We need a palm-sized radio-controlled toy quadcopter for flying in the living room. A retail chain will take about 200,000 a year and reopens the price every year, so I want the craft out of our door at 5.50 euros, without the handset and charging lead, and with something left to give next year. For the box it has to stay within 95 mm square and 25 mm high, guards and all, and within 17 g. It should hover a little over four minutes on a charge and lift at least one and a half times its own weight at full throttle.

The handset is our existing 2.4 GHz one, and I want 15 m indoors. The USB charging lead exists too: 4.2 V, 0.1 A, with a two-pin PicoBlade 51021 plug at 1.25 mm pitch. Children will shove that plug in with 15 N and press on the top with a thumb, say 30 N, while the craft stands on a table. They'll also fly it into walls: at 1 m/s the blades should stay clear and keep turning. They must be able to tell front from back in the air, and to change a broken blade or guard by hand.

We have our own tool room, injection presses, ultrasonic welding, pad printing and packing lines. Around us are firms for board assembly, stamping, turned parts, springs, die cutting, wire, rubber, small motors and battery packs. Use whichever of them you need, but every extra operation will come up in the price talks.

# The design

**What hovering asks of each rotor**

I budget 13.2 g for the craft, but size the rotors for 14.8 g because moulded walls tend to come out heavy. That is 14.8 / 4 = 3.7 gf per rotor. For a 34 mm propeller I estimate 28,000 rpm and 0.13 mN m at that thrust, to be tested.

A 6 x 12 mm coreless brushed motor suits this. It is rated at 0.3 mN m and draws about 0.28 A in hover. Four of them and the electronics take 1.2 A, or 3.7 V x 1.2 A = 4.4 W. At 42,000 rpm on a full cell, thrust rises with speed squared: 3.7 x (42/28)² = 8 gf each, 32 gf in all.

Brushless motors would last longer, but each needs a three-phase bridge of six transistors where a brushed one needs a single MOSFET. The price rules them out. The propeller sits directly on the 0.8 mm shaft, so there are no gears, and the motor's own two sintered bushes carry it.

**Why the propellers don't fill the 95 mm**

The shafts stand on a 36 mm square, which leaves 2 mm between neighbouring discs. Within 95 mm I could fit 39 mm propellers on a 41 mm square, but only with the guards as close to the blades as they are drawn. For equal thrust, power falls to 34/39 = 0.87, but speed falls to (34/39)² = 0.76, so torque rises by 15%. In a coreless motor the current follows torque, so hover would take about 1.35 A and empty a 100 mAh cell in 4.4 minutes, with hardly any reserve. At 1.2 A the same cell lasts 5 minutes, and 4.2 minutes uses 84 mAh.

Like hands share a diagonal, so the torques cancel. The front propellers are white and the rear ones black; the lights are green in front and red behind.

**The cell goes underneath**

The pack, a pouch with its protection circuit, measures 17 x 15 x 7 mm. On top of the board it would reach 19.3 mm above the floor, and 20.2 mm with a 0.9 mm cover. The blades turn at 19.6 mm and sweep to within 8.5 mm of the craft's centre, while the pack's corners lie 11.3 mm out, so they would strike. It hangs under the board on 0.5 mm foam tape instead, in a box whose bottom clears the floor by 1.6 mm. Below the pouch 0.8 mm stays free for swelling.

The cell gives 3 A steadily, against 2.5 A at full throttle, and 6 A for 10 s, against 5.7 A with all four drives at their peak. The controller holds the throttle back to 3 A.

**One board reaching all four motors**

A small square board would need longer leads to every motor and extra wires to every light. An X-shaped FR4 board, 0.8 mm thick, has a ring round each motor and a light under each tip. It carries the controller, motion sensor, receiver, switch and socket. Four layers give room for fine parts and narrow rings.

Two ABS shells close round it at 11 mm above the floor. ABS gives a glossy skin and is stiff enough for thin walls: 0.9 mm above and 1.1 mm below, about the least I ask our moulds to fill. The low skirt that covers the board's edge is thinner, down to 0.4 mm round the motors, and its filling has to be tested. Four 1.2 x 5 screws clamp shells and board together. They stand 16.5 mm from the centre and the motors 25.5 mm, so a latch loop at each motor keeps the arm's end from springing open.

A thumb puts 30 N on the round badge. Taken as a flat, simply supported plate of 6.9 mm radius and 0.9 mm thickness with the load spread over it, the stress is 1.26 x 0.20 MPa x (6.9/0.9)² = 15 MPa, against a yield of roughly 40 MPa. Each foot then carries 7.5 N.

**Feet that hold the motors**

Each foot is four prongs joined by a cross on the floor. The motor stands on ledges at 2.6 mm. Above the board, three crush ribs on a 5.92 mm circle steady the 6 mm can, and a roof 0.2 mm over it takes the thrust. The inner prong stands back to leave a 0.7 mm channel for the 0.5 mm leads.

**Keeping the blades off the wall**

Guards moulded in one with the lower shell would save four pieces. But they would stretch that mould from about 47 to 83 mm square, tie the guards to ABS, and turn one broken guard into a new body. I make four identical guards in PP, which bends without cracking. Each has a collar that clips round the foot, three spokes and a 130° rail in the blade plane.

The rail leaves 22.45 - 17 = 5.45 mm to the blade tip, and the spokes' upper ends about 1 mm less. At 1 m/s the craft carries ½ x 0.0132 x 1² = 6.6 mJ. Even stopping within 5.45 mm needs 2 x 6.6 / 5.45² = 0.44 N/mm. As three sloping cantilevers, 22.4 mm long and rising 13 mm, in PP of 1,300 MPa, the spokes would give 0.43 N/mm if they were 1.3 mm thick throughout and 0.12 N/mm at 0.95 mm. They taper from the one to the other, so they fall short. Thicker spokes would add mass at the rim and block more of the downwash. As drawn, the guard only fends off a slow drift, and after a hard hit the controller stops all four motors once one has stalled for 0.2 s. So before release the rail must move out by 5 mm, which makes the craft 83.1 + 2 x 5 = 93.1 mm wide; with 1 mm less at the spokes, and 7.4 mJ should it weigh 14.8 g, the need is then at least 2 x 7.4 / 9.45² = 0.17 N/mm. Longer spokes are softer and heavier, and swing up toward the blades as they bend, so their thickness and path have to be worked out afresh and the new guard must keep the blades turning in a 1 m/s hit on a wall. The model doesn't have this new guard yet: it still has the rail and spokes described above.

**Plug, aerial and wires**

The socket is the stock PicoBlade 53261-0271, which fits the lead. It hangs under the board. Its solder joints shouldn't take 15 N alone, so a 0.9 mm wall in the lower shell backs it with 0.1 mm clearance; until the socket has given that much, the joints carry the push. The strip behind the socket, 4.85 mm wide and 2.8 mm high, sees about (15 x 4.85 / 8) / (2.8 x 0.9² / 6) = 24 MPa if simply supported. The charger stays in the lead. The switch turns the craft on or connects the socket, never both.

The aerial is a quarter wave of wire, 300 / 2.4 / 4 = 31 mm, curled under the upper shell. The motor and cell leads are all soldered from above, away from the pouch.

**Moulds without slides**

At 200,000 a year the shells, guards and propellers are injection moulded, and price talks make side slides unwelcome. The lower mould's cavity rises through each latch loop, and a finger of the core passes through the arm's floor to shape the back of the guard's barb. The guard parts along a bowl that follows its spokes. Two propeller moulds, one for each hand, run in white and in black PP. Blades are 0.75 to 0.8 mm thick over most of their length so that they fill, at some cost in efficiency. The foam pad is die cut. Motors, cell, switch, socket, lights, aerial wire and screws are bought.

**Building and mending it**

The board gets its switch, socket, lights, aerial, pad and cell, then drops onto two dowels in the lower shell. The motors go down through their rings and are soldered. The upper shell snaps on, four screws go in from below, then the propellers are pressed on and the guards pushed up from underneath.

Propellers and guards come off from outside. A new cell or motor means taking off the propellers, undoing the shells and soldering.

**Check against the brief**

- 95 mm square, 25 mm high: met, 83.1 mm over the rails (93.1 mm once they have moved out) and 22 mm to the hubs.
- 17 g: met on estimate at 13.2 g. Thick walls may bring it near 14.8 g, so it must be weighed.
- A little over four minutes: 4.2 minutes calculated, to be tested.
- 1.5 times its weight: 32 / 14.8 = 2.2 calculated, to be tested.
- 15 m radio range: to be tested.
- Existing handset: not shown. The receiver has to be chosen for the handset's protocol, which I still need.
- Charging lead: met, the socket matches the plug.
- 15 N on the plug: 24 MPa in the backing wall, to be tested with the solder joints.
- 30 N thumb: 15 MPa in the badge; the seam, arms and feet are to be tested.
- Wall at 1 m/s with blades turning: missed. The guard folds into the blade.
- Front from back: met by propeller and light colours.
- Blade or guard changed by hand: to be tested. I estimate 27 N to pull a guard off, which is firm for a child; if children can't manage it, the foot's 0.15 mm barb must be made lower.
- 5.50 euros, with something left for next year: not costed. Parts, moulding and assembly have to be priced before release to show either. Brushed motors, one board without a harness, moulds without slides, four like guards and the charger in the lead all serve it.

design.py (build123d, millimetres) builds the pieces and their assembly, and ends with product, the parts list, where each made piece names the folder of its shop programs. Its other words: bodies: what moves as one, the first standing still; joins: how the copies of a body hold; joints: a tree, each at 0 in the pose drawn; holds_by: the pair that keeps a setting, or hand, or load; stops: copies that meet at the end of a range; cables: drawn only; order: each copy with the way it comes from, and how far; show: about six seconds of the product at work; yearly: how many are made in a year; spec: the ratings, loads, sizes and flows of such a product; drives: what moves each axis; balances: it walks, flies, swims or balances.

FILE: design.py
"""Palm-sized toy quadcopter: two moulded shells round an X-shaped flight board, four coreless motors, four guards."""
import functools
import math

from build123d import *


# Rotors, anticlockwise from the front left; the front is +x
PITCH = 36
ARM = PITCH / math.sqrt(2)
ROTORS = ("front left", "rear left", "rear right", "front right")
ARM_ANGLES = (45, 135, 225, 315)
SPINS = (-1, 1, -1, 1)  # -1 is clockwise from above; like hands share a diagonal, so that the torques cancel
BLADE_ANGLES = (48, 133, 39, 137)

# Both shells
WALL = 0.9  # the least wall in ABS
DRAFT = 1
SEAM = 11
WAIST = 11.9
FLANK_R = 21.2
FLANK_AT = WAIST + FLANK_R
POD_R = 4.4

# Upper shell
CROWN, CROWN_R = 17.6, 90
SHOULDER_Z, SHOULDER_R, FLANK_LEAN = 11.9, 5.9, 3
RIDGE_BLEND, BADGE_BLEND, ARM_BLEND = 1.2, 0.8, 0.4
BADGE_R, BADGE_FOOT, RIM_R, RIM_W, RIM_TOP, RIM_DEEP = 8.3, 15.8, 7.6, 0.5, 18.3, 0.3
POD_TOP, POD_TOP_R = 15.5, 4.2
CAP_R, CAP_TOP, CAP_HOLE_R = 3.5, 17.4, 2.3
EDGE = 0.2
SEAT_D, SEAT_TOP = 6.2, 14.8  # the motor's room, 0.2 wider and higher than the can
GRIP_D, GRIP_RIB_R, GRIP_RIBS, GRIP_Z = 5.92, 0.3, 3, 12.8  # light crush ribs that steady the can; the foot guides it, ledges and roof trap it
LEAD_IN = 0.3
LEAD_SLOT_W, LEAD_SLOT_TOP = 1.8, 13.9  # the motor leads leave the seat here
CATCH_W, CATCH, CATCH_LAND, CATCH_SLOPE = 2.7, 0.3, 0.2, 15  # its top slopes too little to let the loop slip off
CATCH_TOP, CATCH_PLAY = 12.8, 0.2  # the loop's bar has room over the catch, so that it springs in on a thick board too
KNOB_SLOT_W, KNOB_SLOT_TOP = 3.6, 13.45  # 0.3 clear at each end of the knob's travel
LINTEL_W, LINTEL_T = 7, 1.25  # the wall is thicker over the slot
GATE_W = 2  # the mould's gate, on the rim opposite the switch

# Lower shell
TRAY_WALL = 1.1
BELLY, BELLY_BLEND, TUB_DRAFT = 8.1, 0.6, 4
BOX_SIDE, BOX_R, BOX_BLEND = 20.4, 1.9, 0.5
BOX_BOTTOM, BOX_AT = 1.6, (0, 0.6)
RING_BOTTOM, RING_BOTTOM_R = 7.7, 4.25
PRONG_W, PRONG_R, PRONG_TOP, PRONG_BLEND, TOE_BLEND, PRONG_DRAFT = 2.1, 4.15, 8.3, 0.5, 0.3, 0.6
CROSS_T = 1.1
LEDGE_R = 2.3
BORE_PLAY = 0.06
CHANNEL_W, CHANNEL_R, INNER_PRONG_R = 2.3, 3.7, 4.65  # the motor leads climb between can and inner prong
BARB, BARB_W, BARB_RAMP, BARB_SLOT = 0.15, 1.4, 1, 1  # the guard's collar clicks over a barb on the inner prong
STOP_W, STOP_OUT = 3.6, 0.5  # and stops under a shoulder there
LOOP_W, LOOP_IN, LOOP_OUT, LOOP_TOP, LOOP_ROOT, LOOP_CORNER = 5.4, 4.65, 5.65, 14, 8.7, 0.7
LOOP_FOOT_R, LOOP_KNEE, RELIEF_SPAN = 4.7, 8.5, 84
WINDOW_W, WINDOW_TOP = 3.1, CATCH_TOP + CATCH_PLAY
CATCH_NOSE = CATCH_TOP - CATCH * math.tan(math.radians(CATCH_SLOPE))
NICHE_WALL = 0.9
DOWELS, DOWEL_D, DOWEL_HOLE_D = ((5.7, 10.3), (-5.7, -10.3)), 1, 1.1  # they locate the board
PORT_PLAY, VENT_W, VENT_BOTTOM = 0.1, 2.5, 4.4
GATE_NOTCH_W, GATE_NOTCH_DEEP = GATE_W + 1, 0.6  # room for the vestige of the upper shell's gate

# Screws: they grip 2.7 of the boss and stop 0.5 short of the pilot's end
SCREW_AT, SCREW_D, SCREW_L, HEAD_D, HEAD_H = 16.5, 1.2, 5, 2.3, 1
SCREW_SEAT = 9.5
PILOT_D, PILOT_TOP, BOSS_D, RIB = 0.95, 15, 2.6, 0.6
CLEAR_D, POCKET_D, PAD_D = 1.4, 2.7, 5.2
JOINT_ROOM_W, JOINT_ROOM_DEEP = 1.4, 1  # room under the board for the ends of the motor leads and their solder

# Flight board
BOARD_T, BOARD_PLAY, BOARD_INSET, BOARD_CORNER = 0.8, 0.15, 0.95, 0.6
BOARD_TOP = SEAM + BOARD_T
RING_D, RING_WEB, TAB_W = 6.2, 0.75, 2.5
NOTCH_AT, NOTCH_R = 3, 0.75  # the motor leads pass through each ring here
BOARD_FRONT = -11.05  # a straight edge that carries the socket's solder tabs
LED_AT, LED_SIZE = 3.75, (0.5, 1, 0.45)  # 0402 chip
LEAD_HOLE_AT, LEAD_HOLE_Y, LEAD_HOLE_D = 6.4, 0.75, 0.4
CELL_HOLES, CELL_HOLE_D = ((5.3, -6.9), (5.3, -8.8)), 0.9  # plus, minus

# Motor, 6 x 12 coreless
MOTOR_D, MOTOR_L, MOTOR_Z, CAN_WALL = 6, 12, 2.6, 0.25
MOTOR_TOP = MOTOR_Z + MOTOR_L
CELL_VOLTS, CELL_PEAK_AMPS, MOTOR_OHMS = 3.7, 6, 2.3
SHAFT_D, SHAFT_OUT = 0.8, 4.8
TUBE_D, TUBE_Z, NOSE = 2, 3.6, 0.4
BUSH_D, BUSH_L, BUSH_PLAY = 1.6, 1.2, 0.04
MAGNET_D, MAGNET_L = 4.1, 7
COIL_D, COIL_BORE, COIL_Z, COIL_TOP = 5.2, 4.4, 2.4, 11.2
DISC_T, COMMUTATOR_D, COMMUTATOR_Z = 0.8, 1.4, 0.9
END_CAP_T, END_CAP_H, BRUSH_ROOM_D = 0.6, 2, 4.2
BRUSH_T, BRUSH_W, BRUSH_Z = 0.1, 0.6, 1.2

# Propeller
PROP_R, BLADE_Z = 17, 19.6
HUB_Z, HUB_TOP, STEM_R, HUB_R, HUB_STEP = 16.2, 22, 1.35, 1.5, 18.6
DIMPLE_D, DIMPLE_DEEP, NOSE_BLEND = 0.6, 0.1, 1.15
PROP_BORE, PROP_GRIP = 0.86, 0.7  # three flats in the bore are crushed by the 0.8 shaft
ROOT_ANGLE, TIP_ANGLE = 24, 13
HALF_CHORD, WIDEST_AT, ROOT_AT, ROOT_SPAN = 2, 10, 0.6, 10.8  # the outline is two half ellipses that meet at the widest chord
ROOT_T, TIP_T, TRAILING_EDGE = 0.8, 0.75, 0.3  # the least that fills
AEROFOIL = ((0.05, 0.6), (0.35, 1), (0.7, 0.92))  # share of the chord from the nose, share of the thickness there
CAMBER = 0.6  # as a share of the half thickness

# Guard
COLLAR_R, COLLAR_Z, COLLAR_H, COLLAR_BORE_R = 5, 5.6, 1.4, 3.3
COLLAR_TOP = COLLAR_Z + COLLAR_H
BOW_W, COLLAR_GRIP, KEY_PLAY = 0.8, 0.03, 0.1  # the collar's inner half is a slender bow, which springs over the barb
RAIL_R, RAIL_Z, RAIL_D, RAIL_SPAN, KNOB_D = 23, 19.3, 1.1, 130, 1.3
SPOKE_D = 0.95
SPOKE_ROOT_D = 1.3  # the spokes thicken toward the collar, where a bump bends them most
SPOKE_PATH = ((4.7, 6.3), (14.9, 11.3), (21.4, 18.8))  # radius, height

# Switch, socket, cell and wires
SWITCH_Y, SWITCH_SIZE, SWITCH_FRONT = -8.6, (6.7, 2.6, 1.5), 1.6
SLIDER, SLIDER_Z, SLIDER_TIP, THROW = (1.5, 1.3), 0.1, -13, 1.5
SLIDER_PLAY = 0.04
SWITCH_PINS, SWITCH_TAIL_L = (-2.25, 0.75, 2.25), 0.7
PEG_D, PEG_HOLE_D, PEG_X, PEG_Y = 0.8, 0.9, 1.5, -0.33
SOCKET_SIZE, SOCKET_FACE, SOCKET_WALL, SOCKET_DEEP = (4.25, 4.2, 3.4), -11.3, 0.4, 3.2  # Molex PicoBlade 53261-0271
SOCKET_KEY, PIN_D, PIN_DROP = (2.5, 1), 0.35, 1.1
PIN_PITCH = 1.25
EAR_SIZE, EAR_BACK, TAIL_L = (7.65, 2.8, 1.8), 0.4, 1  # the ears carry the solder tabs
POUCH_SIZE, CELL_BLEND = (15, 15, 7), 1  # size 701515
PROTECTION_SIZE = (2, 14, 5.4)  # the protection circuit under the wrap, at the pouch's end
CELL_AT = (BOX_AT[0] - PROTECTION_SIZE[0] / 2, 1.8)  # 0.3 or more clear of the box on every side
FOAM_SIZE, FOAM_CORNER, FOAM_TONGUE = (17, 15, 0.5), 1, (4, 1.5)  # covers the pack, and with its tongue the socket's tails
CELL_Z = SEAM - FOAM_SIZE[2] - POUCH_SIZE[2]  # the pouch hangs 0.8 or more over the box's floor and is free to swell
ANTENNA_AT, ANTENNA_HEADING, ANTENNA_FOOT = (4.3, 9.2), -55, 1.2  # its foot lies on a pad on top of the board
ANTENNA_D, ANTENNA_R, ANTENNA_RISE, ANTENNA_RUN, ANTENNA_SWEEP = 0.6, 7.5, 2.1, 3.3, 196
LEAD_D, CELL_LEAD_D = 0.5, 0.8  # AWG 32 and AWG 26

ON_BASE = (Align.CENTER, Align.CENTER, Align.MIN)
HANGING = (Align.CENTER, Align.CENTER, Align.MAX)
PODS = [Rot(0, 0, angle) * Pos(ARM, 0, 0) for angle in ARM_ANGLES]  # +x of each points outward
SCREWS = [Rot(0, 0, angle) * Pos(SCREW_AT, 0, 0) for angle in ARM_ANGLES]


def lean(height, angle=DRAFT):
    return height * math.tan(math.radians(angle))


def turned(points, blends=()):
    """A body of revolution about z through (r, z) corners; blends are (corner, radius)."""
    with BuildPart() as body:
        with BuildSketch(Plane.XZ) as section:
            with BuildLine():
                Polyline(*points, close=True)
            make_face()
            for corner, radius in blends:
                fillet(section.vertices().sort_by_distance(points[corner])[0], radius)
        revolve(axis=Axis.Z)
    return body.part


def tongue(rows, x0, x1, corner=0):
    """A prism along x, symmetric about y = 0, through (z, width) rows; corner rounds the last row's corners."""
    with BuildPart() as body:
        with BuildSketch(Plane.YZ.offset(x0)) as section:
            with BuildLine():
                Polyline(*[(w / 2, z) for z, w in rows], *[(-w / 2, z) for z, w in rows[::-1]], close=True)
            make_face()
            if corner:
                fillet(section.vertices().filter_by(lambda v: abs(v.Y - rows[-1][0]) < 1e-6), corner)
        extrude(amount=x1 - x0)
    return body.part


def board_outline(play=0):
    """The X of the board with its four rings and light tabs, grown by play."""
    ring_r = RING_D / 2 + RING_WEB + play
    with BuildSketch() as outline:
        Circle(ARM)
        with PolarLocations(FLANK_AT, 4):
            Circle(FLANK_R + BOARD_INSET - play, mode=Mode.SUBTRACT)
        Rectangle(WAIST, play - BOARD_FRONT, align=(Align.CENTER, Align.MAX))
        with Locations(*PODS):
            Circle(ring_r)
            Rectangle(POD_R + 2 * play, TAB_W + 2 * play, align=(Align.MIN, Align.CENTER))
        fillet([v for v in outline.vertices() if min((Vector(v) - pod.position).length for pod in PODS) < ring_r + 0.01], BOARD_CORNER - play)
    return outline.sketch


def ring_hole():
    """A motor's hole in the board, with the notch for its leads."""
    with BuildSketch() as hole:
        Circle(RING_D / 2)
        with Locations((-NOTCH_AT, 0)):
            Circle(NOTCH_R)
    return hole.sketch


def between_flanks(blank, flank):
    with BuildPart() as body:
        add(blank)
        with PolarLocations(FLANK_AT, 4, rotate=True):
            add(flank, mode=Mode.SUBTRACT)
    return body.part


@functools.cache
def canopy(inset=0):
    """The upper shell's body, or with an inset the room in it: a shallow dome with four rounded flanks."""
    tilt = math.radians(FLANK_LEAN)
    inward = Vector(math.cos(tilt), -math.sin(tilt))
    start = Vector(FLANK_R + lean(SHOULDER_Z - SEAM, FLANK_LEAN), SHOULDER_Z) + inward * inset
    foot = start - Vector(math.sin(tilt), math.cos(tilt)) * 2
    with BuildPart() as flank:
        with BuildSketch(Plane.XZ):
            with BuildLine():
                side = Line(foot, start)
                shoulder = JernArc(start, side % 1, SHOULDER_R - inset, FLANK_LEAN - 90)
                Polyline(shoulder @ 1, ((shoulder @ 1).X, HUB_TOP), (0, HUB_TOP), (0, foot.Y), foot)
            make_face()
        revolve(axis=Axis.Z)
    with BuildPart() as dome:
        with BuildSketch(Plane.XZ):
            with Locations((0, CROWN - CROWN_R)):
                Circle(CROWN_R - inset)
            with Locations((0, SEAM)):
                Rectangle(ARM - 1, CROWN, align=Align.MIN, mode=Mode.INTERSECT)
        revolve(axis=Axis.Z)
    with BuildPart() as body:
        add(between_flanks(dome.part, flank.part))
        if not inset:
            ridges = [e for e in body.faces().filter_by(GeomType.SPHERE).edges() if e.geom_type != GeomType.CIRCLE]
            fillet(ridges, RIDGE_BLEND)
    return body.part


def arm_roots(body, at_height):
    """The edges along which the arms meet the pods."""
    def on_pod(point):
        return min((point - pod.position - Vector(0, 0, point.Z)).length for pod in PODS) < POD_R + 0.01

    return [e for e in body.edges().filter_by(GeomType.BSPLINE) if on_pod(e @ 0.5) and at_height((e @ 0.5).Z)]


def upper_skin():
    """Canopy, badge, and four pods with their caps and catches, as one solid."""
    pod = turned([(0, SEAM), (POD_R, SEAM), (POD_TOP_R, POD_TOP), (CAP_R + lean(CAP_TOP - POD_TOP), POD_TOP), (CAP_R, CAP_TOP), (0, CAP_TOP)], [(2, EDGE), (4, EDGE)])
    bar_r = LOOP_IN + lean(CATCH_TOP - LOOP_ROOT, PRONG_DRAFT)
    catch = turned([(0, BOARD_TOP), (LOOP_IN, BOARD_TOP), (bar_r + CATCH, CATCH_NOSE - CATCH_LAND), (bar_r + CATCH, CATCH_NOSE), (0, CATCH_TOP + lean(bar_r, CATCH_SLOPE))])
    catch &= tongue([(SEAM, CATCH_W), (LOOP_TOP, CATCH_W)], CAP_R, LOOP_OUT)
    rim_in = RIM_R - RIM_W
    with BuildPart() as badge:
        with BuildSketch(Plane.XZ):
            with BuildLine():
                Polyline((0, RIM_TOP), (0, BADGE_FOOT), (BADGE_R, BADGE_FOOT), (RIM_R, RIM_TOP), (rim_in, RIM_TOP), (rim_in - EDGE, RIM_TOP - RIM_DEEP))
                TangentArc((0, RIM_TOP), (rim_in - EDGE, RIM_TOP - RIM_DEEP), tangent=(1, 0))
            make_face()
        revolve(axis=Axis.Z)
    with BuildPart() as skin:
        add(canopy())
        add(badge.part)
        fillet(new_edges(canopy(), badge.part, combined=skin.part), BADGE_BLEND)
        with Locations(*PODS):
            add(pod)
        fillet(arm_roots(skin.part, lambda z: SEAM + EDGE < z < POD_TOP - EDGE / 2), ARM_BLEND)
        with Locations(*PODS):
            add(catch)
            add(turned([(0, SEAT_TOP), (CAP_HOLE_R, SEAT_TOP), (CAP_HOLE_R + lean(CAP_TOP - SEAT_TOP), CAP_TOP), (0, CAP_TOP)]), mode=Mode.SUBTRACT)
    return skin.part


def motor_seat():
    """The room for a motor's upper end: a clear bore with crush ribs, each with a pointed lead-in, and a slot for the leads"""
    r = SEAT_D / 2
    mouth = r + lean(SEAT_TOP - BOARD_TOP)
    rib = turned([(0, GRIP_Z), (GRIP_RIB_R, GRIP_Z + 2 * GRIP_RIB_R), (GRIP_RIB_R, CAP_TOP), (0, CAP_TOP)])
    with BuildPart() as seat:
        add(turned([(0, BOARD_TOP), (mouth + LEAD_IN, BOARD_TOP), (mouth, BOARD_TOP + LEAD_IN), (r, SEAT_TOP - LEAD_IN), (r - LEAD_IN, SEAT_TOP), (0, SEAT_TOP)]))
        with PolarLocations(GRIP_D / 2 + GRIP_RIB_R, GRIP_RIBS):
            add(rib, mode=Mode.SUBTRACT)
        add(tongue([(BOARD_TOP, LEAD_SLOT_W + 2 * lean(LEAD_SLOT_TOP - BOARD_TOP)), (LEAD_SLOT_TOP, LEAD_SLOT_W)], -POD_R, 0, WALL / 2))
    return seat.part


def upper_hollow():
    """All that is taken out of the upper shell from below"""
    seat_r, rim_in = SEAT_D / 2, RIM_R - RIM_W
    with BuildPart() as hollow:
        add(canopy(WALL))
        lintel = tongue([(BOARD_TOP + WALL, LINTEL_W), (CROWN, LINTEL_W + 2 * lean(CROWN - BOARD_TOP))], BADGE_R, WAIST).rotate(Axis.Z, -90)
        add(lintel - canopy(LINTEL_T), mode=Mode.SUBTRACT)
        add(turned([(0, SEAM), (rim_in + EDGE, SEAM), (rim_in - EDGE, RIM_TOP - RIM_DEEP - WALL), (0, RIM_TOP - WALL)]))
        with Locations(*PODS):  # the motor seats' walls
            add(turned([(0, SEAM), (seat_r + WALL, SEAM), (seat_r + WALL + lean(CAP_TOP - SEAM), CAP_TOP), (0, CAP_TOP)]), mode=Mode.SUBTRACT)
        with Locations(*SCREWS):  # screw bosses, each tied to the flanks by a rib
            add(turned([(0, BOARD_TOP), (BOSS_D / 2, BOARD_TOP), (BOSS_D / 2 + lean(CROWN - BOARD_TOP), CROWN), (0, CROWN)]), mode=Mode.SUBTRACT)
            add(tongue([(BOARD_TOP, RIB), (CROWN, RIB + 2 * lean(CROWN - BOARD_TOP))], -POD_R, POD_R), rotation=(0, 0, 90), mode=Mode.SUBTRACT)
        with BuildSketch(Plane.XY.offset(SEAM)):  # rebate for the board
            add(board_outline(BOARD_PLAY))
        extrude(amount=BOARD_T)
        with Locations(*PODS):  # the skirt is open behind each latch loop
            add(loop_relief() & tongue([(SEAM, 2 * LOOP_OUT), (BOARD_TOP, 2 * LOOP_OUT)], 0, LOOP_OUT))
        with Locations(*PODS):
            add(motor_seat())
        with Locations(*SCREWS):  # pilot holes
            add(turned([(0, BOARD_TOP), (PILOT_D / 2 + EDGE, BOARD_TOP), (PILOT_D / 2, BOARD_TOP + EDGE), (PILOT_D / 2, PILOT_TOP), (0, PILOT_TOP)]))
        add(knob_slot())
    return hollow.part


def make_upper_shell():
    with BuildPart() as shell:
        add(upper_skin())
        add(upper_hollow(), mode=Mode.SUBTRACT)
    return shell.part


def knob_slot():
    return tongue([(SEAM, KNOB_SLOT_W + 2 * lean(KNOB_SLOT_TOP - SEAM, 3)), (KNOB_SLOT_TOP, KNOB_SLOT_W)], BADGE_R + WALL, WAIST + 1, WALL / 2).rotate(Axis.Z, -90)


def tub(inset=0):
    """The lower shell's X-shaped tray and the cell box under it, or with an inset the room in them."""
    floor, bottom = BELLY + inset, BOX_BOTTOM + inset
    rim_r = FLANK_R + inset
    flank = turned([(0, floor - 1), (rim_r + lean(SEAM - floor + 1, TUB_DRAFT), floor - 1), (rim_r, SEAM), (0, SEAM)])
    with BuildPart() as tray:
        add(between_flanks(turned([(0, floor), (ARM - 1, floor), (ARM - 1, SEAM), (0, SEAM)]), flank))
        if not inset:
            fillet(tray.edges().group_by(Axis.Z)[0].filter_by(lambda e: e.length > ARM), BELLY_BLEND)
    with BuildPart() as box:
        with BuildSketch(Plane.XY.offset(floor + BELLY_BLEND)), Locations(BOX_AT):
            RectangleRounded(BOX_SIDE - 2 * inset, BOX_SIDE - 2 * inset, BOX_R - inset)
        extrude(amount=bottom - floor - BELLY_BLEND, taper=DRAFT)
        fillet(box.edges().group_by(Axis.Z)[0], BOX_BLEND)
    return tray.part + box.part


def motor_bore():
    """The room for a motor in a foot, down to the cross. Three prongs keep a ledge; the inner one stands back for the leads. Both mouths have a lead-in."""
    r, taper, floor = MOTOR_D / 2 + BORE_PLAY, lean(SEAM - MOTOR_Z, PRONG_DRAFT), BELLY + TRAY_WALL
    with BuildPart() as bore:
        add(turned([(0, CROSS_T), (LEDGE_R, CROSS_T), (LEDGE_R + lean(MOTOR_Z - CROSS_T), MOTOR_Z), (r, MOTOR_Z),
                    (r + taper, SEAM - 2 * LEAD_IN), (r + taper + LEAD_IN, SEAM), (0, SEAM)]))
        channel = turned([(0, CROSS_T), (CHANNEL_R, CROSS_T), (CHANNEL_R + taper, floor - 2 * LEAD_IN), (CHANNEL_R + taper + LEAD_IN, floor), (POD_R, SEAM), (0, SEAM)])
        add(channel & tongue([(CROSS_T, CHANNEL_W), (SEAM, CHANNEL_W + 2 * taper)], -POD_R, 0))
    return bore.part


def barb_slot():
    """A slot in the arm's floor over the barb, so that the barb's back lies in the line of draw."""
    crest, out = COLLAR_Z - BARB, INNER_PRONG_R + BARB_SLOT
    with BuildPart() as slot:
        with BuildSketch(Plane.XZ):
            with BuildLine():
                Polyline((-INNER_PRONG_R, SEAM), (-INNER_PRONG_R, COLLAR_Z), (-INNER_PRONG_R - BARB, crest), (-out, crest), (-out - lean(SEAM - crest, 3), SEAM), close=True)
            make_face()
        extrude(amount=PRONG_W, both=True)
        add(tongue([(crest, BARB_W), (SEAM, BARB_W + 2 * lean(SEAM - crest, 3))], -2 * out, 0), mode=Mode.INTERSECT)
    return slot.part


def loop_relief():
    """The ring is left open behind a latch loop, so that the loop can spring and the light has room. The loop's root is rounded."""
    with BuildPart() as relief:
        with BuildSketch(Plane.XZ.rotated((0, 0, -RELIEF_SPAN / 2))) as section:
            with BuildLine():
                Polyline((LEDGE_R, LOOP_ROOT), (LOOP_IN, LOOP_ROOT), (LOOP_IN + lean(LOOP_TOP - LOOP_ROOT, PRONG_DRAFT), LOOP_TOP), (LEDGE_R, LOOP_TOP), close=True)
            make_face()
            fillet(section.vertices().sort_by_distance((LOOP_IN, LOOP_ROOT))[0], WALL / 2)
        revolve(axis=Axis.Z, revolution_arc=RELIEF_SPAN)
    return relief.part


def loop_window():
    return tongue([(0, WINDOW_W + 2 * lean(WINDOW_TOP)), (WINDOW_TOP, WINDOW_W)], LEDGE_R + EDGE, LOOP_OUT + 1)


def prong_pairs(inner, outer, width):
    """In plan: the bar along the arm that ends in the inner and the outer prong, and the one across it."""
    with BuildSketch() as along, Locations(((outer - inner) / 2, 0)):
        RectangleRounded(inner + outer, width, PRONG_BLEND)
    with BuildSketch() as across:
        RectangleRounded(width, 2 * outer, PRONG_BLEND)
    return along.sketch, across.sketch


def foot():
    """What hangs on a pod's ring: four round-edged prongs joined by a cross, the guard's barb and stop, and the latch loop that frames the light."""
    swell = lean(PRONG_TOP - COLLAR_Z, PRONG_DRAFT)
    with BuildPart() as body:
        for bar in prong_pairs(INNER_PRONG_R + 2 * swell, PRONG_R + swell, PRONG_W):
            with BuildPart() as pair:
                with BuildSketch(Plane.XY.offset(PRONG_TOP)):
                    add(bar)
                extrude(amount=-PRONG_TOP, taper=PRONG_DRAFT)
                fillet(pair.edges().group_by(Axis.Z)[0], TOE_BLEND)
        crest = COLLAR_Z - BARB
        with BuildSketch(Plane.XZ):
            with BuildLine():
                Polyline((BARB - INNER_PRONG_R, crest - 2 * BARB_RAMP), (-INNER_PRONG_R - BARB, crest), (-INNER_PRONG_R, COLLAR_Z), (BARB - INNER_PRONG_R, COLLAR_Z), close=True)
            make_face()
        extrude(amount=BARB_W / 2 - EDGE, both=True)
        add(tongue([(COLLAR_TOP, STOP_W), (PRONG_TOP, STOP_W + 2 * lean(PRONG_TOP - COLLAR_TOP))], -INNER_PRONG_R - STOP_OUT, -CAP_R))
        top_r, top_in = LOOP_OUT - lean(LOOP_TOP - SEAM, PRONG_DRAFT), LOOP_IN + lean(LOOP_TOP - LOOP_ROOT, PRONG_DRAFT)
        with BuildPart():
            add(turned([(PRONG_R - LEAD_IN, COLLAR_TOP), (LOOP_FOOT_R, COLLAR_TOP), (LOOP_OUT - lean(SEAM - LOOP_KNEE), LOOP_KNEE), (LOOP_OUT, SEAM), (top_r, LOOP_TOP),
                        (top_in + LEAD_IN, LOOP_TOP), (top_in - LEAD_IN, LOOP_TOP - 3 * LEAD_IN), (PRONG_R - LEAD_IN, LOOP_ROOT)], [(2, 2)]))
            add(tongue([(COLLAR_TOP, LOOP_W - 2 * lean(SEAM - COLLAR_TOP)), (SEAM, LOOP_W), (LOOP_TOP, LOOP_W - 2 * lean(LOOP_TOP - SEAM))], 0, LOOP_OUT + 1, LOOP_CORNER), mode=Mode.INTERSECT)
            add(loop_window(), mode=Mode.SUBTRACT)
    return body.part


def socket_port():
    """The notch for the charging socket, under it the narrower one for the plug's key, and behind the wall the pockets for its ears."""
    width, bottom = SOCKET_SIZE[0] + 2 * PORT_PLAY, SEAM - SOCKET_SIZE[2] - PORT_PLAY
    rows = [(VENT_BOTTOM, VENT_W), (bottom, VENT_W + 2 * lean(bottom - VENT_BOTTOM, 3)), (bottom, width), (SEAM, width + 2 * lean(SEAM - bottom, 3))]
    with BuildPart() as port:
        add(tongue(rows, BADGE_R, WAIST + 1), rotation=(0, 0, -90))
        with BuildSketch(Plane.XY.offset(SEAM - EAR_SIZE[2] - PORT_PLAY)), Locations((0, SOCKET_FACE + EAR_BACK + EAR_SIZE[1] / 2)):
            Rectangle(EAR_SIZE[0] + 2 * PORT_PLAY, EAR_SIZE[1] + 2 * PORT_PLAY)
        extrude(amount=EAR_SIZE[2] + PORT_PLAY, taper=-DRAFT)
    return port.part


def gate_notch():
    """A notch in the rim under the upper shell's gate, so that the seam shuts over its vestige"""
    rows = [(SEAM, GATE_NOTCH_W + 2 * lean(GATE_NOTCH_DEEP, 3)), (SEAM - GATE_NOTCH_DEEP, GATE_NOTCH_W)]
    return tongue(rows, WAIST - 2 * TRAY_WALL, WAIST + 1, EDGE).rotate(Axis.Z, 90)


def socket_niche():
    """A U-shaped wall in the cell box that backs the socket and keeps the cell off it; it ends under the cell's pad"""
    back, width, top = SOCKET_FACE + SOCKET_SIZE[1] + PORT_PLAY, SOCKET_SIZE[0] + 6 * PORT_PLAY, SEAM - FOAM_SIZE[2] - PORT_PLAY
    with BuildPart() as niche:
        for grow, taper, mode in ((NICHE_WALL, -PRONG_DRAFT, Mode.ADD), (0, PRONG_DRAFT, Mode.SUBTRACT)):
            with BuildSketch(Plane.XY.offset(top)):
                with Locations((0, back + grow)):
                    RectangleRounded(width + 2 * grow, SOCKET_SIZE[1] + 2 * grow, EDGE + grow, align=(Align.CENTER, Align.MAX))
            extrude(amount=BOX_BOTTOM - top, taper=taper, mode=mode)
    return niche.part


def dowel():
    r = DOWEL_D / 2
    return turned([(0, BELLY + EDGE), (r + lean(SEAM - BELLY), BELLY + EDGE), (r, SEAM), (r, BOARD_TOP - LEAD_IN), (r - EDGE, BOARD_TOP), (0, BOARD_TOP)])


def screw_pad():
    """A pad that carries the board over a screw's head, stepped back under the joints of the motor leads"""
    room = tongue([(SEAM, JOINT_ROOM_W + 2 * lean(JOINT_ROOM_DEEP)), (SEAM - JOINT_ROOM_DEEP, JOINT_ROOM_W)], -PAD_D / 2, PAD_D / 2, WALL / 2)
    with BuildPart() as pad:
        add(turned([(0, BELLY), (PAD_D / 2 + lean(SEAM - BELLY), BELLY), (PAD_D / 2, SEAM), (0, SEAM)]))
        with Locations((ARM - LEAD_HOLE_AT - SCREW_AT, 0)):
            add(room, rotation=(0, 0, 90), mode=Mode.SUBTRACT)
    return pad.part


def lower_skin():
    """Tray, cell box, four feet and the dowels as one solid, with the pockets for the screw heads."""
    with BuildPart() as skin:
        add(tub())
        with Locations(*PODS):
            add(turned([(0, RING_BOTTOM), (RING_BOTTOM_R, RING_BOTTOM), (POD_R, SEAM), (0, SEAM)]))
        fillet(arm_roots(skin.part, lambda z: z > BELLY), ARM_BLEND)
        with Locations(*PODS):
            add(foot())
        with Locations(*DOWELS):
            add(dowel())
        with Locations(*SCREWS):
            add(turned([(0, BELLY), (POCKET_D / 2 + lean(SCREW_SEAT - BELLY), BELLY), (POCKET_D / 2, SCREW_SEAT), (CLEAR_D / 2, SCREW_SEAT), (CLEAR_D / 2, SEAM), (0, SEAM)]), mode=Mode.SUBTRACT)
    return skin.part


def lower_hollow():
    """All that is taken out of the lower shell from above"""
    with BuildPart() as hollow:
        add(tub(TRAY_WALL))
        with Locations(*SCREWS):
            add(screw_pad(), mode=Mode.SUBTRACT)
        add(socket_niche(), mode=Mode.SUBTRACT)
        with Locations(*DOWELS):
            add(dowel(), mode=Mode.SUBTRACT)
        with Locations(*PODS):
            add(motor_bore())
            add(barb_slot())
            add(loop_relief())
        add(socket_port())
        add(gate_notch())
    return hollow.part


def make_lower_shell():
    with BuildPart() as shell:
        add(lower_skin())
        add(lower_hollow(), mode=Mode.SUBTRACT)
    return shell.part


def spoke_path():
    """A spoke's centre line in (r, z): a long rising bow, then a short turn into the rail."""
    with BuildLine() as path:
        bow = ThreePointArc(*SPOKE_PATH)
        TangentArc(bow @ 1, (RAIL_R, RAIL_Z), tangent=bow % 1)
    return path.wire()


def collar():
    """Its outer half is stout and carries the spokes. Each prong has a round-cornered seat with a lead-in; the deeper one lets it go on one way only."""
    shift = INNER_PRONG_R - PRONG_R
    with BuildPart() as ring:
        with BuildSketch(Plane.XY.offset(COLLAR_Z)):
            SlotCenterPoint((-shift / 2, 0), (0, 0), 2 * COLLAR_R)
        extrude(amount=COLLAR_H)
        fillet(ring.edges().filter_by(Plane.XY), EDGE)
        with BuildSketch(Plane.XY.offset(COLLAR_Z)):
            with Locations((-shift, 0)):
                Circle(COLLAR_R - BOW_W)
            with Locations((COLLAR_GRIP - INNER_PRONG_R, 0)):
                Rectangle(PRONG_R - COLLAR_GRIP, 2 * COLLAR_R, align=(Align.MIN, Align.CENTER), mode=Mode.INTERSECT)
            Circle(COLLAR_BORE_R)
        extrude(amount=COLLAR_H, mode=Mode.SUBTRACT)
        for bar in prong_pairs(INNER_PRONG_R - COLLAR_GRIP, PRONG_R - COLLAR_GRIP, PRONG_W + KEY_PLAY):
            for z, height, flare in ((COLLAR_Z, COLLAR_H - LEAD_IN, 0), (COLLAR_TOP - LEAD_IN, LEAD_IN, 30)):
                with BuildSketch(Plane.XY.offset(z)):
                    add(bar)
                extrude(amount=height, taper=-flare, mode=Mode.SUBTRACT)
    return ring.part


def make_guard():
    path = Plane.XZ * spoke_path()
    knee = path.edges()[0].length / path.length
    with BuildPart() as spoke:
        for along, d in ((0, SPOKE_ROOT_D), (knee, SPOKE_D), (1, SPOKE_D)):
            with BuildSketch(Plane(path @ along, x_dir=(0, 1, 0), z_dir=path % along)):
                Circle(d / 2)
        sweep(path=path, multisection=True)
    with BuildPart() as guard:
        with BuildSketch(Plane.XZ.rotated((0, 0, -RAIL_SPAN / 2))):
            with Locations((RAIL_R, RAIL_Z)):
                Circle(RAIL_D / 2)
        revolve(axis=Axis.Z, revolution_arc=RAIL_SPAN)
        with Locations((0, 0, RAIL_Z)), PolarLocations(RAIL_R, 2, -RAIL_SPAN / 2, RAIL_SPAN, endpoint=True):
            Sphere(KNOB_D / 2)
        with PolarLocations(0, 3, -RAIL_SPAN / 2, RAIL_SPAN, endpoint=True):
            add(spoke.part)
        add(collar())
    return guard.part


def chord_height(spin, radius, y):
    """The height of a blade's chord line; the blade twists evenly from root to tip."""
    return BLADE_Z + spin * lean(y, ROOT_ANGLE + (TIP_ANGLE - ROOT_ANGLE) * radius / PROP_R)


def blade_stations():
    """Radius, half chord and thickness of the sections from root to tip."""
    first, last = math.asin((ROOT_AT - WIDEST_AT) / ROOT_SPAN), math.radians(84)
    for turn in (first + (last - first) * k / 14 for k in range(15)):
        radius = WIDEST_AT + math.sin(turn) * (ROOT_SPAN if turn < 0 else (PROP_R - WIDEST_AT) / math.sin(last))
        yield radius, HALF_CHORD * math.cos(turn), (ROOT_T + (TIP_T - ROOT_T) * radius / PROP_R) * math.cos(max(turn, 0) ** 3 / last ** 2) ** 0.3


def aerofoil(spin, radius, half_chord, thick):
    """(y, z) from the trailing edge over the back, round the nose and along the face."""
    def point(share, rise):
        y = spin * half_chord * (1 - 2 * share)
        return y, chord_height(spin, radius, y) + rise

    back, face = ([*[point(share, side * full * thick / 2 * (1 + side * CAMBER * full)) for share, full in AEROFOIL], point(1, side * TRAILING_EDGE / 2)] for side in (1, -1))
    return [*back[::-1], point(0, 0), *face]


def make_propeller(spin):
    steps = [math.sqrt(share) for share, _ in AEROFOIL] + [1]
    with BuildPart() as blade:
        for radius, half_chord, thick in blade_stations():
            with BuildSketch(Plane.YZ.offset(radius)):
                with BuildLine():
                    outline = Edge.make_spline([Vector(p) for p in aerofoil(spin, radius, half_chord, thick)], parameters=[*[-t for t in steps[::-1]], 0, *steps])
                    add(outline)
                    Line(outline @ 1, outline @ 0)
                make_face()
        loft()
    shaft_top = MOTOR_TOP + SHAFT_OUT
    with BuildPart() as propeller:
        add(turned([(0, HUB_Z + PROP_BORE / 2 + EDGE), (PROP_BORE / 2 + EDGE, HUB_Z), (STEM_R, HUB_Z), (STEM_R + lean(HUB_STEP - HUB_Z), HUB_STEP - EDGE),
                    (HUB_R, HUB_STEP), (HUB_R, HUB_TOP), (DIMPLE_D / 2, HUB_TOP), (0, HUB_TOP - DIMPLE_DEEP)], [(5, NOSE_BLEND)]))
        with BuildSketch(Plane.XY.offset(HUB_Z)):
            Circle(PROP_BORE / 2)
            RegularPolygon(PROP_GRIP / 2, 3, major_radius=False, mode=Mode.INTERSECT)
        extrude(amount=shaft_top - HUB_Z, mode=Mode.SUBTRACT)
        with PolarLocations(0, 2):
            add(blade.part)
    return propeller.part


def make_board():
    with BuildPart() as board:
        with BuildSketch():
            add(board_outline())
            with Locations(*PODS):
                add(ring_hole(), mode=Mode.SUBTRACT)
                with Locations((-LEAD_HOLE_AT, 0)), GridLocations(0, 2 * LEAD_HOLE_Y, 1, 2):
                    Circle(LEAD_HOLE_D / 2, mode=Mode.SUBTRACT)
            with Locations(*SCREWS):
                Circle(CLEAR_D / 2, mode=Mode.SUBTRACT)
            with Locations(*DOWELS):
                Circle(DOWEL_HOLE_D / 2, mode=Mode.SUBTRACT)
            with Locations((0, SWITCH_Y + PEG_Y)), GridLocations(2 * PEG_X, 0, 2, 1):
                Circle(PEG_HOLE_D / 2, mode=Mode.SUBTRACT)
            with Locations(*CELL_HOLES):
                Circle(CELL_HOLE_D / 2, mode=Mode.SUBTRACT)
        extrude(amount=BOARD_T)
    return board.part


def make_cell_pad():
    with BuildPart() as pad:
        with BuildSketch():
            RectangleRounded(*FOAM_SIZE[:2], FOAM_CORNER)
            with Locations((0, -FOAM_SIZE[1] / 2)):
                RectangleRounded(FOAM_TONGUE[0], 2 * FOAM_TONGUE[1], FOAM_CORNER)
        extrude(amount=FOAM_SIZE[2])
    return pad.part


def make_motor_can():
    """The drawn steel can with the bearing tube in its closed end."""
    r, inner = MOTOR_D / 2, MOTOR_D / 2 - CAN_WALL
    return turned([(inner, END_CAP_T), (r, END_CAP_T), (r, MOTOR_L), (TUBE_D / 2, MOTOR_L), (TUBE_D / 2, MOTOR_L + NOSE), (BUSH_D / 2, MOTOR_L + NOSE),
                   (BUSH_D / 2, TUBE_Z), (TUBE_D / 2, TUBE_Z), (TUBE_D / 2, MOTOR_L - CAN_WALL), (inner, MOTOR_L - CAN_WALL)], [(2, CAN_WALL)])


def sleeve(outer, bore, length):
    with BuildPart() as body:
        Cylinder(outer / 2, length, align=ON_BASE)
        Hole(bore / 2)
    return body.part


def make_motor_magnet():
    return sleeve(MAGNET_D, TUBE_D, MAGNET_L)


def make_motor_bush():
    return sleeve(BUSH_D, SHAFT_D + BUSH_PLAY, BUSH_L)


def make_motor_end_cap(spin):
    """The end cap with its two brushes, which trail on the commutator and so give the motor its hand."""
    r, spigot = MOTOR_D / 2, MOTOR_D / 2 - CAN_WALL
    with BuildPart() as cap:
        add(turned([(0, 0), (r - EDGE, 0), (r, EDGE), (r, END_CAP_T), (spigot, END_CAP_T), (spigot, END_CAP_H), (BRUSH_ROOM_D / 2, END_CAP_H), (BRUSH_ROOM_D / 2, END_CAP_T), (0, END_CAP_T)]))
        with Locations((0, 0, BRUSH_Z)), PolarLocations(COMMUTATOR_D / 2 + BUSH_PLAY / 2, 2), Locations((0, spin * (BRUSH_W - spigot / 2))):
            Box(BRUSH_T, spigot, BRUSH_W, align=(Align.MIN, Align.CENTER, Align.MIN))
    return cap.part


def make_motor_shaft():
    with BuildPart() as shaft:
        with Locations((0, 0, END_CAP_T + BUSH_PLAY)):
            Cylinder(SHAFT_D / 2, MOTOR_L + SHAFT_OUT - END_CAP_T - BUSH_PLAY, align=ON_BASE)
        chamfer(shaft.edges().filter_by(GeomType.CIRCLE), 0.1)
    return shaft.part


def make_motor_winding():
    """The self-supporting copper cup on its commutator."""
    return turned([(SHAFT_D / 2, COMMUTATOR_Z), (COMMUTATOR_D / 2, COMMUTATOR_Z), (COMMUTATOR_D / 2, COIL_Z), (COIL_D / 2, COIL_Z), (COIL_D / 2, COIL_TOP),
                   (COIL_BORE / 2, COIL_TOP), (COIL_BORE / 2, COIL_Z + DISC_T), (SHAFT_D / 2, COIL_Z + DISC_T)])


def make_cell():
    """The pouch, and under the same wrap the protection circuit on its sealed end."""
    with BuildPart() as cell:
        Box(*POUCH_SIZE, align=ON_BASE)
        fillet(cell.edges(), CELL_BLEND)
        with BuildPart() as end:
            with Locations((POUCH_SIZE[0] / 2, 0, EDGE)):
                Box(2 * PROTECTION_SIZE[0], *PROTECTION_SIZE[1:], align=ON_BASE)
            fillet(end.edges(), CELL_BLEND)
    return cell.part


def make_switch():
    """Side-operated slide switch on the land pattern of the PCM12; its origin is on the board's top."""
    with BuildPart() as switch:
        with Locations((0, -SWITCH_FRONT)):
            Box(*SWITCH_SIZE, align=(Align.CENTER, Align.MIN, Align.MIN))
        with Locations((0, -SWITCH_FRONT, SLIDER_Z)):
            Box(SLIDER[0] + THROW, SWITCH_FRONT, SLIDER[1], align=(Align.CENTER, Align.MIN, Align.MIN), mode=Mode.SUBTRACT)
        with Locations((0, PEG_Y)), GridLocations(2 * PEG_X, 0, 2, 1):
            Cylinder(PEG_D / 2, BOARD_T - EDGE, align=HANGING)
        with Locations(*[(x, SWITCH_SIZE[1] - SWITCH_FRONT) for x in SWITCH_PINS]):
            Box(PIN_D, SWITCH_TAIL_L, EDGE, align=(Align.CENTER, Align.MIN, Align.MIN))
    return switch.part


def make_switch_slider():
    with BuildPart() as slider:
        with Locations((0, 0, SLIDER_Z + SLIDER_PLAY)):
            Box(SLIDER[0], SWITCH_Y - SLIDER_TIP - SLIDER_PLAY, SLIDER[1] - 2 * SLIDER_PLAY, align=(Align.CENTER, Align.MAX, Align.MIN))
        chamfer(slider.edges().group_by(Axis.Y)[0], 0.1)
    return slider.part


def make_socket():
    """Two-pin charging socket for a PicoBlade 51021 plug; it hangs under the board, its mouth at y = 0."""
    width, length, height = SOCKET_SIZE
    with BuildPart() as socket:
        Box(width, length, height, align=(Align.CENTER, Align.MIN, Align.MAX))
        with Locations((0, EAR_BACK)):
            Box(*EAR_SIZE, align=(Align.CENTER, Align.MIN, Align.MAX))
        with Locations((0, 0, -SOCKET_WALL)):
            Box(width - 2 * SOCKET_WALL, SOCKET_DEEP, height - 2 * SOCKET_WALL, align=(Align.CENTER, Align.MIN, Align.MAX), mode=Mode.SUBTRACT)
        with Locations((0, 0, -height)):
            Box(*SOCKET_KEY, SOCKET_WALL, align=(Align.CENTER, Align.MIN, Align.MIN), mode=Mode.SUBTRACT)
        with BuildSketch(Plane.XZ.offset(-SOCKET_DEEP)):
            with Locations((0, -PIN_DROP)), GridLocations(PIN_PITCH, 0, 2, 1):
                Circle(PIN_D / 2)
        extrude(amount=SOCKET_DEEP - SOCKET_WALL)
        with Locations((0, length)), GridLocations(PIN_PITCH, 0, 2, 1):
            Box(PIN_D, TAIL_L, EDGE, align=(Align.CENTER, Align.MIN, Align.MAX))
    return socket.part


def make_light():
    with BuildPart() as light:
        Box(*LED_SIZE, align=HANGING)
    return light.part


def make_antenna():
    """A quarter wave of wire: flat on its pad, up from the board, then curled under the canopy."""
    with BuildPart() as antenna:
        with BuildLine():
            path = Line((0, 0, ANTENNA_D / 2), (ANTENNA_FOOT, 0, ANTENNA_D / 2))
            for _ in ("up", "over"):
                path = TangentArc(path @ 1, path @ 1 + Vector(ANTENNA_RUN, 0, ANTENNA_RISE) / 2, tangent=path % 1)
            curl = math.radians(ANTENNA_SWEEP)
            TangentArc(path @ 1, path @ 1 + Vector(math.sin(curl), math.cos(curl) - 1) * ANTENNA_R, tangent=path % 1)
        with BuildSketch(Plane.YZ), Locations((0, ANTENNA_D / 2)):
            Circle(ANTENNA_D / 2)
        sweep()
    return antenna.part


def make_screw():
    """Pan-head screw for plastics, 1.2 x 5."""
    with BuildPart() as screw:
        add(turned([(0, -SCREW_L), (0.1, -SCREW_L), (SCREW_D / 2, 0.8 * SCREW_D - SCREW_L), (SCREW_D / 2, 0), (HEAD_D / 2, 0), (HEAD_D / 2, HEAD_H), (0, HEAD_H)], [(5, 0.4)]))
        with Locations((0, 0, HEAD_H)), PolarLocations(0, 2, angular_range=180):
            Box(SCREW_D, LEAD_IN, HEAD_H / 2, align=HANGING, mode=Mode.SUBTRACT)
    return screw.part

if __name__ == "__main__":
    clockwise, anticlockwise = make_propeller(-1), make_propeller(1)
    guard, light, screw = make_guard(), make_light(), make_screw()
    can, magnet, bush, shaft, winding = make_motor_can(), make_motor_magnet(), make_motor_bush(), make_motor_shaft(), make_motor_winding()
    end_cap, anticlockwise_end_cap = make_motor_end_cap(-1), make_motor_end_cap(1)
    motors, anticlockwise_motors = ([pod * Pos(0, 0, MOTOR_Z) for pod, spin in zip(PODS, SPINS) if spin == hand] for hand in (-1, 1))
    hubs = [Pos(pod.position) * Rot(0, 0, angle) for pod, angle in zip(PODS, BLADE_ANGLES)]
    lights = [pod * Pos(LED_AT, 0, SEAM) for pod in PODS]
    assembly = Compound(children=[
        Location() * make_lower_shell(),  # Lower shell-1
        Location() * make_upper_shell(),  # Upper shell-1
        Location((0, 0, SEAM)) * make_board(),  # Flight board-1
        *[pod * guard for pod in PODS],  # Guard
        hubs[0] * clockwise,  # White clockwise propeller-1
        hubs[1] * anticlockwise,  # Black anticlockwise propeller-1
        hubs[2] * clockwise,  # Black clockwise propeller-1
        hubs[3] * anticlockwise,  # White anticlockwise propeller-1
        *[place * can for place in motors],  # Motor can
        *[place * Pos(0, 0, TUBE_Z) * magnet for place in motors],  # Motor magnet
        *[place * Pos(0, 0, z) * bush for place in motors for z in (TUBE_Z, MOTOR_L + NOSE - BUSH_L)],  # Motor bush
        *[place * end_cap for place in motors],  # Motor end cap
        *[place * shaft for place in motors],  # Motor shaft
        *[place * winding for place in motors],  # Motor winding
        *[place * can for place in anticlockwise_motors],  # Anticlockwise motor can
        *[place * Pos(0, 0, TUBE_Z) * magnet for place in anticlockwise_motors],  # Anticlockwise motor magnet
        *[place * Pos(0, 0, z) * bush for place in anticlockwise_motors for z in (TUBE_Z, MOTOR_L + NOSE - BUSH_L)],  # Anticlockwise motor bush
        *[place * anticlockwise_end_cap for place in anticlockwise_motors],  # Anticlockwise motor end cap
        *[place * shaft for place in anticlockwise_motors],  # Anticlockwise motor shaft
        *[place * winding for place in anticlockwise_motors],  # Anticlockwise motor winding
        Location((*CELL_AT, CELL_Z)) * make_cell(),  # Cell-1
        Location((BOX_AT[0], CELL_AT[1], SEAM - FOAM_SIZE[2])) * make_cell_pad(),  # Cell pad-1
        Location((0, SWITCH_Y, BOARD_TOP)) * make_switch(),  # Switch-1
        Location((THROW / 2, SWITCH_Y - SLIDER_PLAY, BOARD_TOP)) * make_switch_slider(),  # Switch slider-1
        Location((0, SOCKET_FACE, SEAM)) * make_socket(),  # Charging socket-1
        *[lights[k] * light for k in (0, 3)],  # Green light
        *[lights[k] * light for k in (1, 2)],  # Red light
        Location((*ANTENNA_AT, BOARD_TOP), (0, 0, ANTENNA_HEADING)) * make_antenna(),  # Antenna-1
        *[place * Pos(0, 0, SCREW_SEAT) * Rot(180, 0, 0) * screw for place in SCREWS],  # Screw
    ])

MOTOR = f"coreless brushed DC motor 6 x 12 mm, 3.7 V 0.6 A, {MOTOR_OHMS} ohm, 60000 rpm unloaded, shaft 0.8"
HANDS = {-1: ("Motor", "clockwise", ("red", "blue")), 1: ("Anticlockwise motor", "anticlockwise", ("white", "black"))}  # name, hand, plus and minus lead
MOTOR_PARTS = {"can": ("steel", "nickel", 0.47), "magnet": ("neodymium magnet", "dark grey steel", 0.42), "bush": ("sintered bronze", "bronze", 0.01),
               "end cap": ("PA6", "white plastic", 0.05), "shaft": ("stainless steel 420", "steel", 0.06), "winding": ("copper", "copper", 0.25)}
CELL = f"lithium polymer pouch cell 701515, 3.7 V 100 mAh 30C (3 A, {CELL_PEAK_AMPS} A for 10 s), 17 mm long with its protection circuit (trips at 7 A), AWG 26 leads"
SWITCH = "slide switch SPDT 6.7 x 2.6 mm, long side knob, travel 1.5, surface mount, 0.3 A"
PROPELLERS = ("White clockwise propeller-1", "Black anticlockwise propeller-1", "Black clockwise propeller-1", "White anticlockwise propeller-1")
FOUR = (1, 2, 3, 4)
LIGHTS = ["Green light-1", "Green light-2", "Red light-1", "Red light-2"]


def motor_part(n, part):
    """The copy of that part in motor n."""
    return f"{HANDS[SPINS[n - 1]][0]} {part}-{(n + 1) // 2}"


def stator(n):
    bushes = [f"{HANDS[SPINS[n - 1]][0]} bush-{(n + 1) // 2 * 2 - k}" for k in (1, 0)]
    return [motor_part(n, "can"), motor_part(n, "magnet"), *bushes, motor_part(n, "end cap")]


def rotor(n):
    return [motor_part(n, "shaft"), motor_part(n, "winding")]


def motor_lead(pod, side, colour):
    """From the end cap in a U under the motor, up the inner prong's channel and the ring's notch, and in an arch down into its hole in the board."""
    y, climb = side * (LEAD_D / 2 + 0.02), -(MOTOR_D / 2 + CHANNEL_R) / 2
    bend = (LEAD_HOLE_AT + climb) / 2
    low, tuck = CROSS_T + LEAD_D + bend, math.radians(20)
    way = [((climb + bend * (1 + math.cos(tuck)), y, low - bend * math.sin(tuck)), (-math.sin(tuck), 0, -math.cos(tuck))), ((climb + bend, y, low - bend), (-1, 0, 0)),
           ((climb, y, low), (0, 0, 1)), ((climb, y, BOARD_TOP), (0, 0, 1)), ((climb - bend, (y + side * LEAD_HOLE_Y) / 2, BOARD_TOP + bend), (-1, side * 0.15, 0)),
           ((-LEAD_HOLE_AT, side * LEAD_HOLE_Y, BOARD_TOP), (0, 0, -1))]
    frame = Plane(pod)
    return {"d": LEAD_D, "finish": f"{colour} plastic",
            "through": [["frame", list(frame.from_local_coords(at)), list(frame.from_local_coords(heading) - frame.origin)] for at, heading in way]}


def cell_lead(hole, height, heading, colour):
    """From the end of the protection circuit, along the pouch's side, up inside the box's wall, and into its hole in the board."""
    start = [CELL_AT[0] + POUCH_SIZE[0] / 2 + PROTECTION_SIZE[0] / 2, CELL_AT[1] - PROTECTION_SIZE[1] / 2, CELL_Z + height]
    inside = max(hole[1], BOX_AT[1] - BOX_SIDE / 2 + TRAY_WALL + CELL_LEAD_D)
    way = [(start, heading), ([hole[0], inside, BELLY + EDGE], [0, 0, 1]), ([*hole, SEAM], [0, (hole[1] - inside) / 2, 1])]
    return {"d": CELL_LEAD_D, "finish": f"{colour} plastic", "through": [["frame", *point] for point in way]}


product = {
    "name": "Mini RC quadcopter",
    "yearly": 200000,
    "pieces": {
        "Lower shell": {"folder": "lower_shell", "material": "ABS", "finish": "glossy black plastic"},
        "Upper shell": {"folder": "upper_shell", "material": "ABS", "finish": "glossy black plastic"},
        "Flight board": {"folder": "flight_board", "material": "FR4", "finish": "black plastic"},
        "Guard": {"folder": "guard", "material": "PP", "finish": "black plastic"},
        "White clockwise propeller": {"folder": "propeller_cw", "material": "PP", "finish": "white plastic"},
        "Black clockwise propeller": {"folder": "propeller_cw", "material": "PP", "finish": "black plastic"},
        "White anticlockwise propeller": {"folder": "propeller_ccw", "material": "PP", "finish": "white plastic"},
        "Black anticlockwise propeller": {"folder": "propeller_ccw", "material": "PP", "finish": "black plastic"},
        "Cell pad": {"folder": "cell_pad", "material": "foam", "finish": "black foam"},
        **{f"{name} {part}": {"bought": f"{MOTOR}, {hand}, {plus} plus and {minus} minus lead", "material": material, "finish": finish, "grams": grams}
           for name, hand, (plus, minus) in HANDS.values() for part, (material, finish, grams) in MOTOR_PARTS.items()},
        "Cell": {"bought": CELL, "finish": "aluminium", "grams": 2.8},
        "Switch": {"bought": SWITCH, "finish": "black plastic", "grams": 0.07},
        "Switch slider": {"bought": SWITCH, "finish": "white plastic", "grams": 0.01},
        "Charging socket": {"bought": "2-pin socket Molex PicoBlade 53261-0271, 1.25 mm pitch, right angle, surface mount with solder tabs, 1 A", "material": "PA6", "finish": "white plastic", "grams": 0.06},
        "Green light": {"bought": "chip LED 0402 green 20 mA", "finish": "#30e050 plastic", "grams": 0.002},
        "Red light": {"bought": "chip LED 0402 red 20 mA", "finish": "#ff2a20 plastic", "grams": 0.002},
        "Antenna": {"bought": "insulated antenna wire 0.6 x 31 mm", "material": "copper", "finish": "grey plastic", "grams": 0.02},
        "Screw": {"bought": "TAPPING 1.2x5"},
    },
    "bodies": {"frame": ["Lower shell-1"], "switch": ["Switch slider-1"],
               **{f"{name} rotor": [*rotor(n), propeller] for n, name, propeller in zip(FOUR, ROTORS, PROPELLERS)}},
    "joins": [
        ["Upper shell-1", "Lower shell-1", "snap"],  # the loops keep the pods from springing open; the four screws carry the load
        *[[motor_part(n, "can"), "Upper shell-1", "press"] for n in FOUR],
        *[[f"Guard-{n}", "Lower shell-1", "press"] for n in FOUR],  # the collar grips the prongs and is also clipped behind the inner one's barb
        *[[propeller, motor_part(n, "shaft"), "press"] for n, propeller in zip(FOUR, PROPELLERS)],
        *[[part, "Flight board-1", "solder"] for part in ("Switch-1", "Charging socket-1", "Antenna-1", *LIGHTS)],
        ["Cell pad-1", "Flight board-1", "glue"],  # the pad is self-adhesive on both faces
        ["Cell-1", "Cell pad-1", "glue"],
    ],
    "joints": [
        *[{"name": name, "type": "hinge", "on": "frame", "moves": f"{name} rotor", "at": [pod.position.X, pod.position.Y, BLADE_Z], "axis": [0, 0, spin]}
          for name, pod, spin in zip(ROTORS, PODS, SPINS)],
        {"name": "power", "type": "slide", "on": "frame", "moves": "switch", "at": [THROW / 2, SWITCH_Y, BOARD_TOP + SLIDER_Z + SLIDER[1] / 2], "axis": [1, 0, 0],
         "range": [-THROW, 0], "holds_by": ["Switch slider-1", "Switch-1"]},
    ],
    "stops": [{"joint": "power", "at": at, "between": ["Switch slider-1", "Switch-1"]} for at in (-THROW, 0)],
    # Direct drive, 0.56 mN m/A. A rotor hovers at 28000 rpm, 0.13 mN m and 0.28 A with 3.7 gf.
    # Full throttle on a full cell (4.2 V behind 0.125 ohm) is 42000 rpm, 0.3 mN m, 0.6 A and 8 gf. The peak takes 1.4 A.
    "drives": [{"joint": name, "by": [motor_part(n, "can"), motor_part(n, "winding")], "rated": 0.0003, "peak": 0.00075, "speed": 42000 * 6, "brake": False}
               for n, name in zip(FOUR, ROTORS)],
    "balances": True,
    # CELL, 3.7 V, 3 A steady and 6 A for 10 s: the pouch cell, by its red and black leads to J1. The minus returns through the 10 milliohm shunt R19.
    # VM, 3.7 V: CELL through the P-channel MOSFET Q5. 1.2 A in hover, 2.5 A at full throttle, 3.7 A in a throttle step, 5.7 A with all four drives at their peak.
    #   U1 reads the shunt and draws the throttle back to 3 A. It switches the motors on in turn, so each shows as a step of its own there:
    #   one that draws its stall current for 0.2 s stops all four. The cell's own protection trips only at a short.
    #   The slide switch grounds Q5's gate (on), or the minus of the charging socket J2 (off). Off cuts the drives.
    #   The charger, 4.2 V 0.1 A, sits in the USB lead's plug.
    # +2V8, 2.8 V, 40 mA: VM through the regulator U4, which holds it while all four motors stall, for the controller U1, the motion sensor U2 and the receiver U3.
    # Motors, 0.6 A each, 1.6 A stalled: VM and a low-side MOSFET Q1 to Q4 (5.7 A) with a flyback diode, by two leads to the holes M1 to M4.
    #   The plus lead of either hand goes to VM.
    # Motion sensor: on the board, I2C to U1. Receiver: on the board, SPI to U1, antenna at J3. Cell voltage: divider to U1.
    # Lights, 3 to 5 mA each: on the board's tips, from two outputs of U1. There are no brakes and no encoders.
    "cables": [
        *[motor_lead(pod, side, colour) for pod, spin in zip(PODS, SPINS) for side, colour in zip((1, -1), HANDS[spin][2])],
        cell_lead(CELL_HOLES[0], 2.2, [-1, -1, 0.3], "red"),
        cell_lead(CELL_HOLES[1], 1, [-0.6, -1, 0], "black"),
    ],
    "order": [
        {"put": ["Lower shell-1"]},
        {"group": "electrics", "steps": [
            {"put": ["Flight board-1"]},
            {"put": ["Switch-1", "Switch slider-1"], "from": [0, 0, 1], "travel": 5},
            {"put": ["Charging socket-1", *LIGHTS], "from": [0, 0, -1], "travel": 5},
            {"put": ["Antenna-1"], "from": [0, 0, 1], "travel": 5},
            {"put": ["Cell pad-1"], "from": [0, 0, -1], "travel": 5},
            {"put": ["Cell-1"], "from": [0, 0, -1], "travel": 10},  # its leads are soldered from above, away from the pouch
        ]},
        {"put": ["@electrics"], "from": [0, 0, 1], "travel": 15},  # onto the two dowels
        # Each motor goes down through its ring onto the ledges, its leads folded up along the can and lying in the ring's notch.
        # Their ends are then set in the holes and soldered from above.
        *[{"put": [*stator(n), *rotor(n)], "from": [0, 0, 1], "travel": 14} for n in FOUR],
        {"put": ["Upper shell-1"], "from": [0, 0, 1], "travel": 12},
        {"put": [f"Screw-{n}" for n in FOUR], "from": [0, 0, -1], "travel": 15},
        {"put": list(PROPELLERS), "from": [0, 0, 1], "travel": 6},
        {"put": [f"Guard-{n}" for n in FOUR], "from": [0, 0, -1], "travel": 22},
    ],
    "show": [
        {"move": {"power": -THROW}, "seconds": 0.5},
        {"move": {"power": 0}, "seconds": 0.5},
        {"light": True, "seconds": 0.5},
        {"move": {name: 720 for name in ROTORS}, "seconds": 1.5},
        {"move": {name: 4320 for name in ROTORS}, "seconds": 3, "steady": True},
    ],
    "spec": {
        "grams": 13.2,
        "size": [83, 83, HUB_TOP], "volts": CELL_VOLTS, "watts": 4.4, "run_hours": 0.07,  # in hover; full throttle takes 10 W
        "loads": [
            {"on": "Upper shell-1", "newtons": 30, "way": [0, 0, -1], "at": [0, 0, RIM_TOP]},  # a thumb on the badge
            {"on": "Charging socket-1", "newtons": 15, "way": [0, 1, 0], "at": [0, SOCKET_FACE, SEAM - PIN_DROP]},  # the plug going in
        ],
    },
}
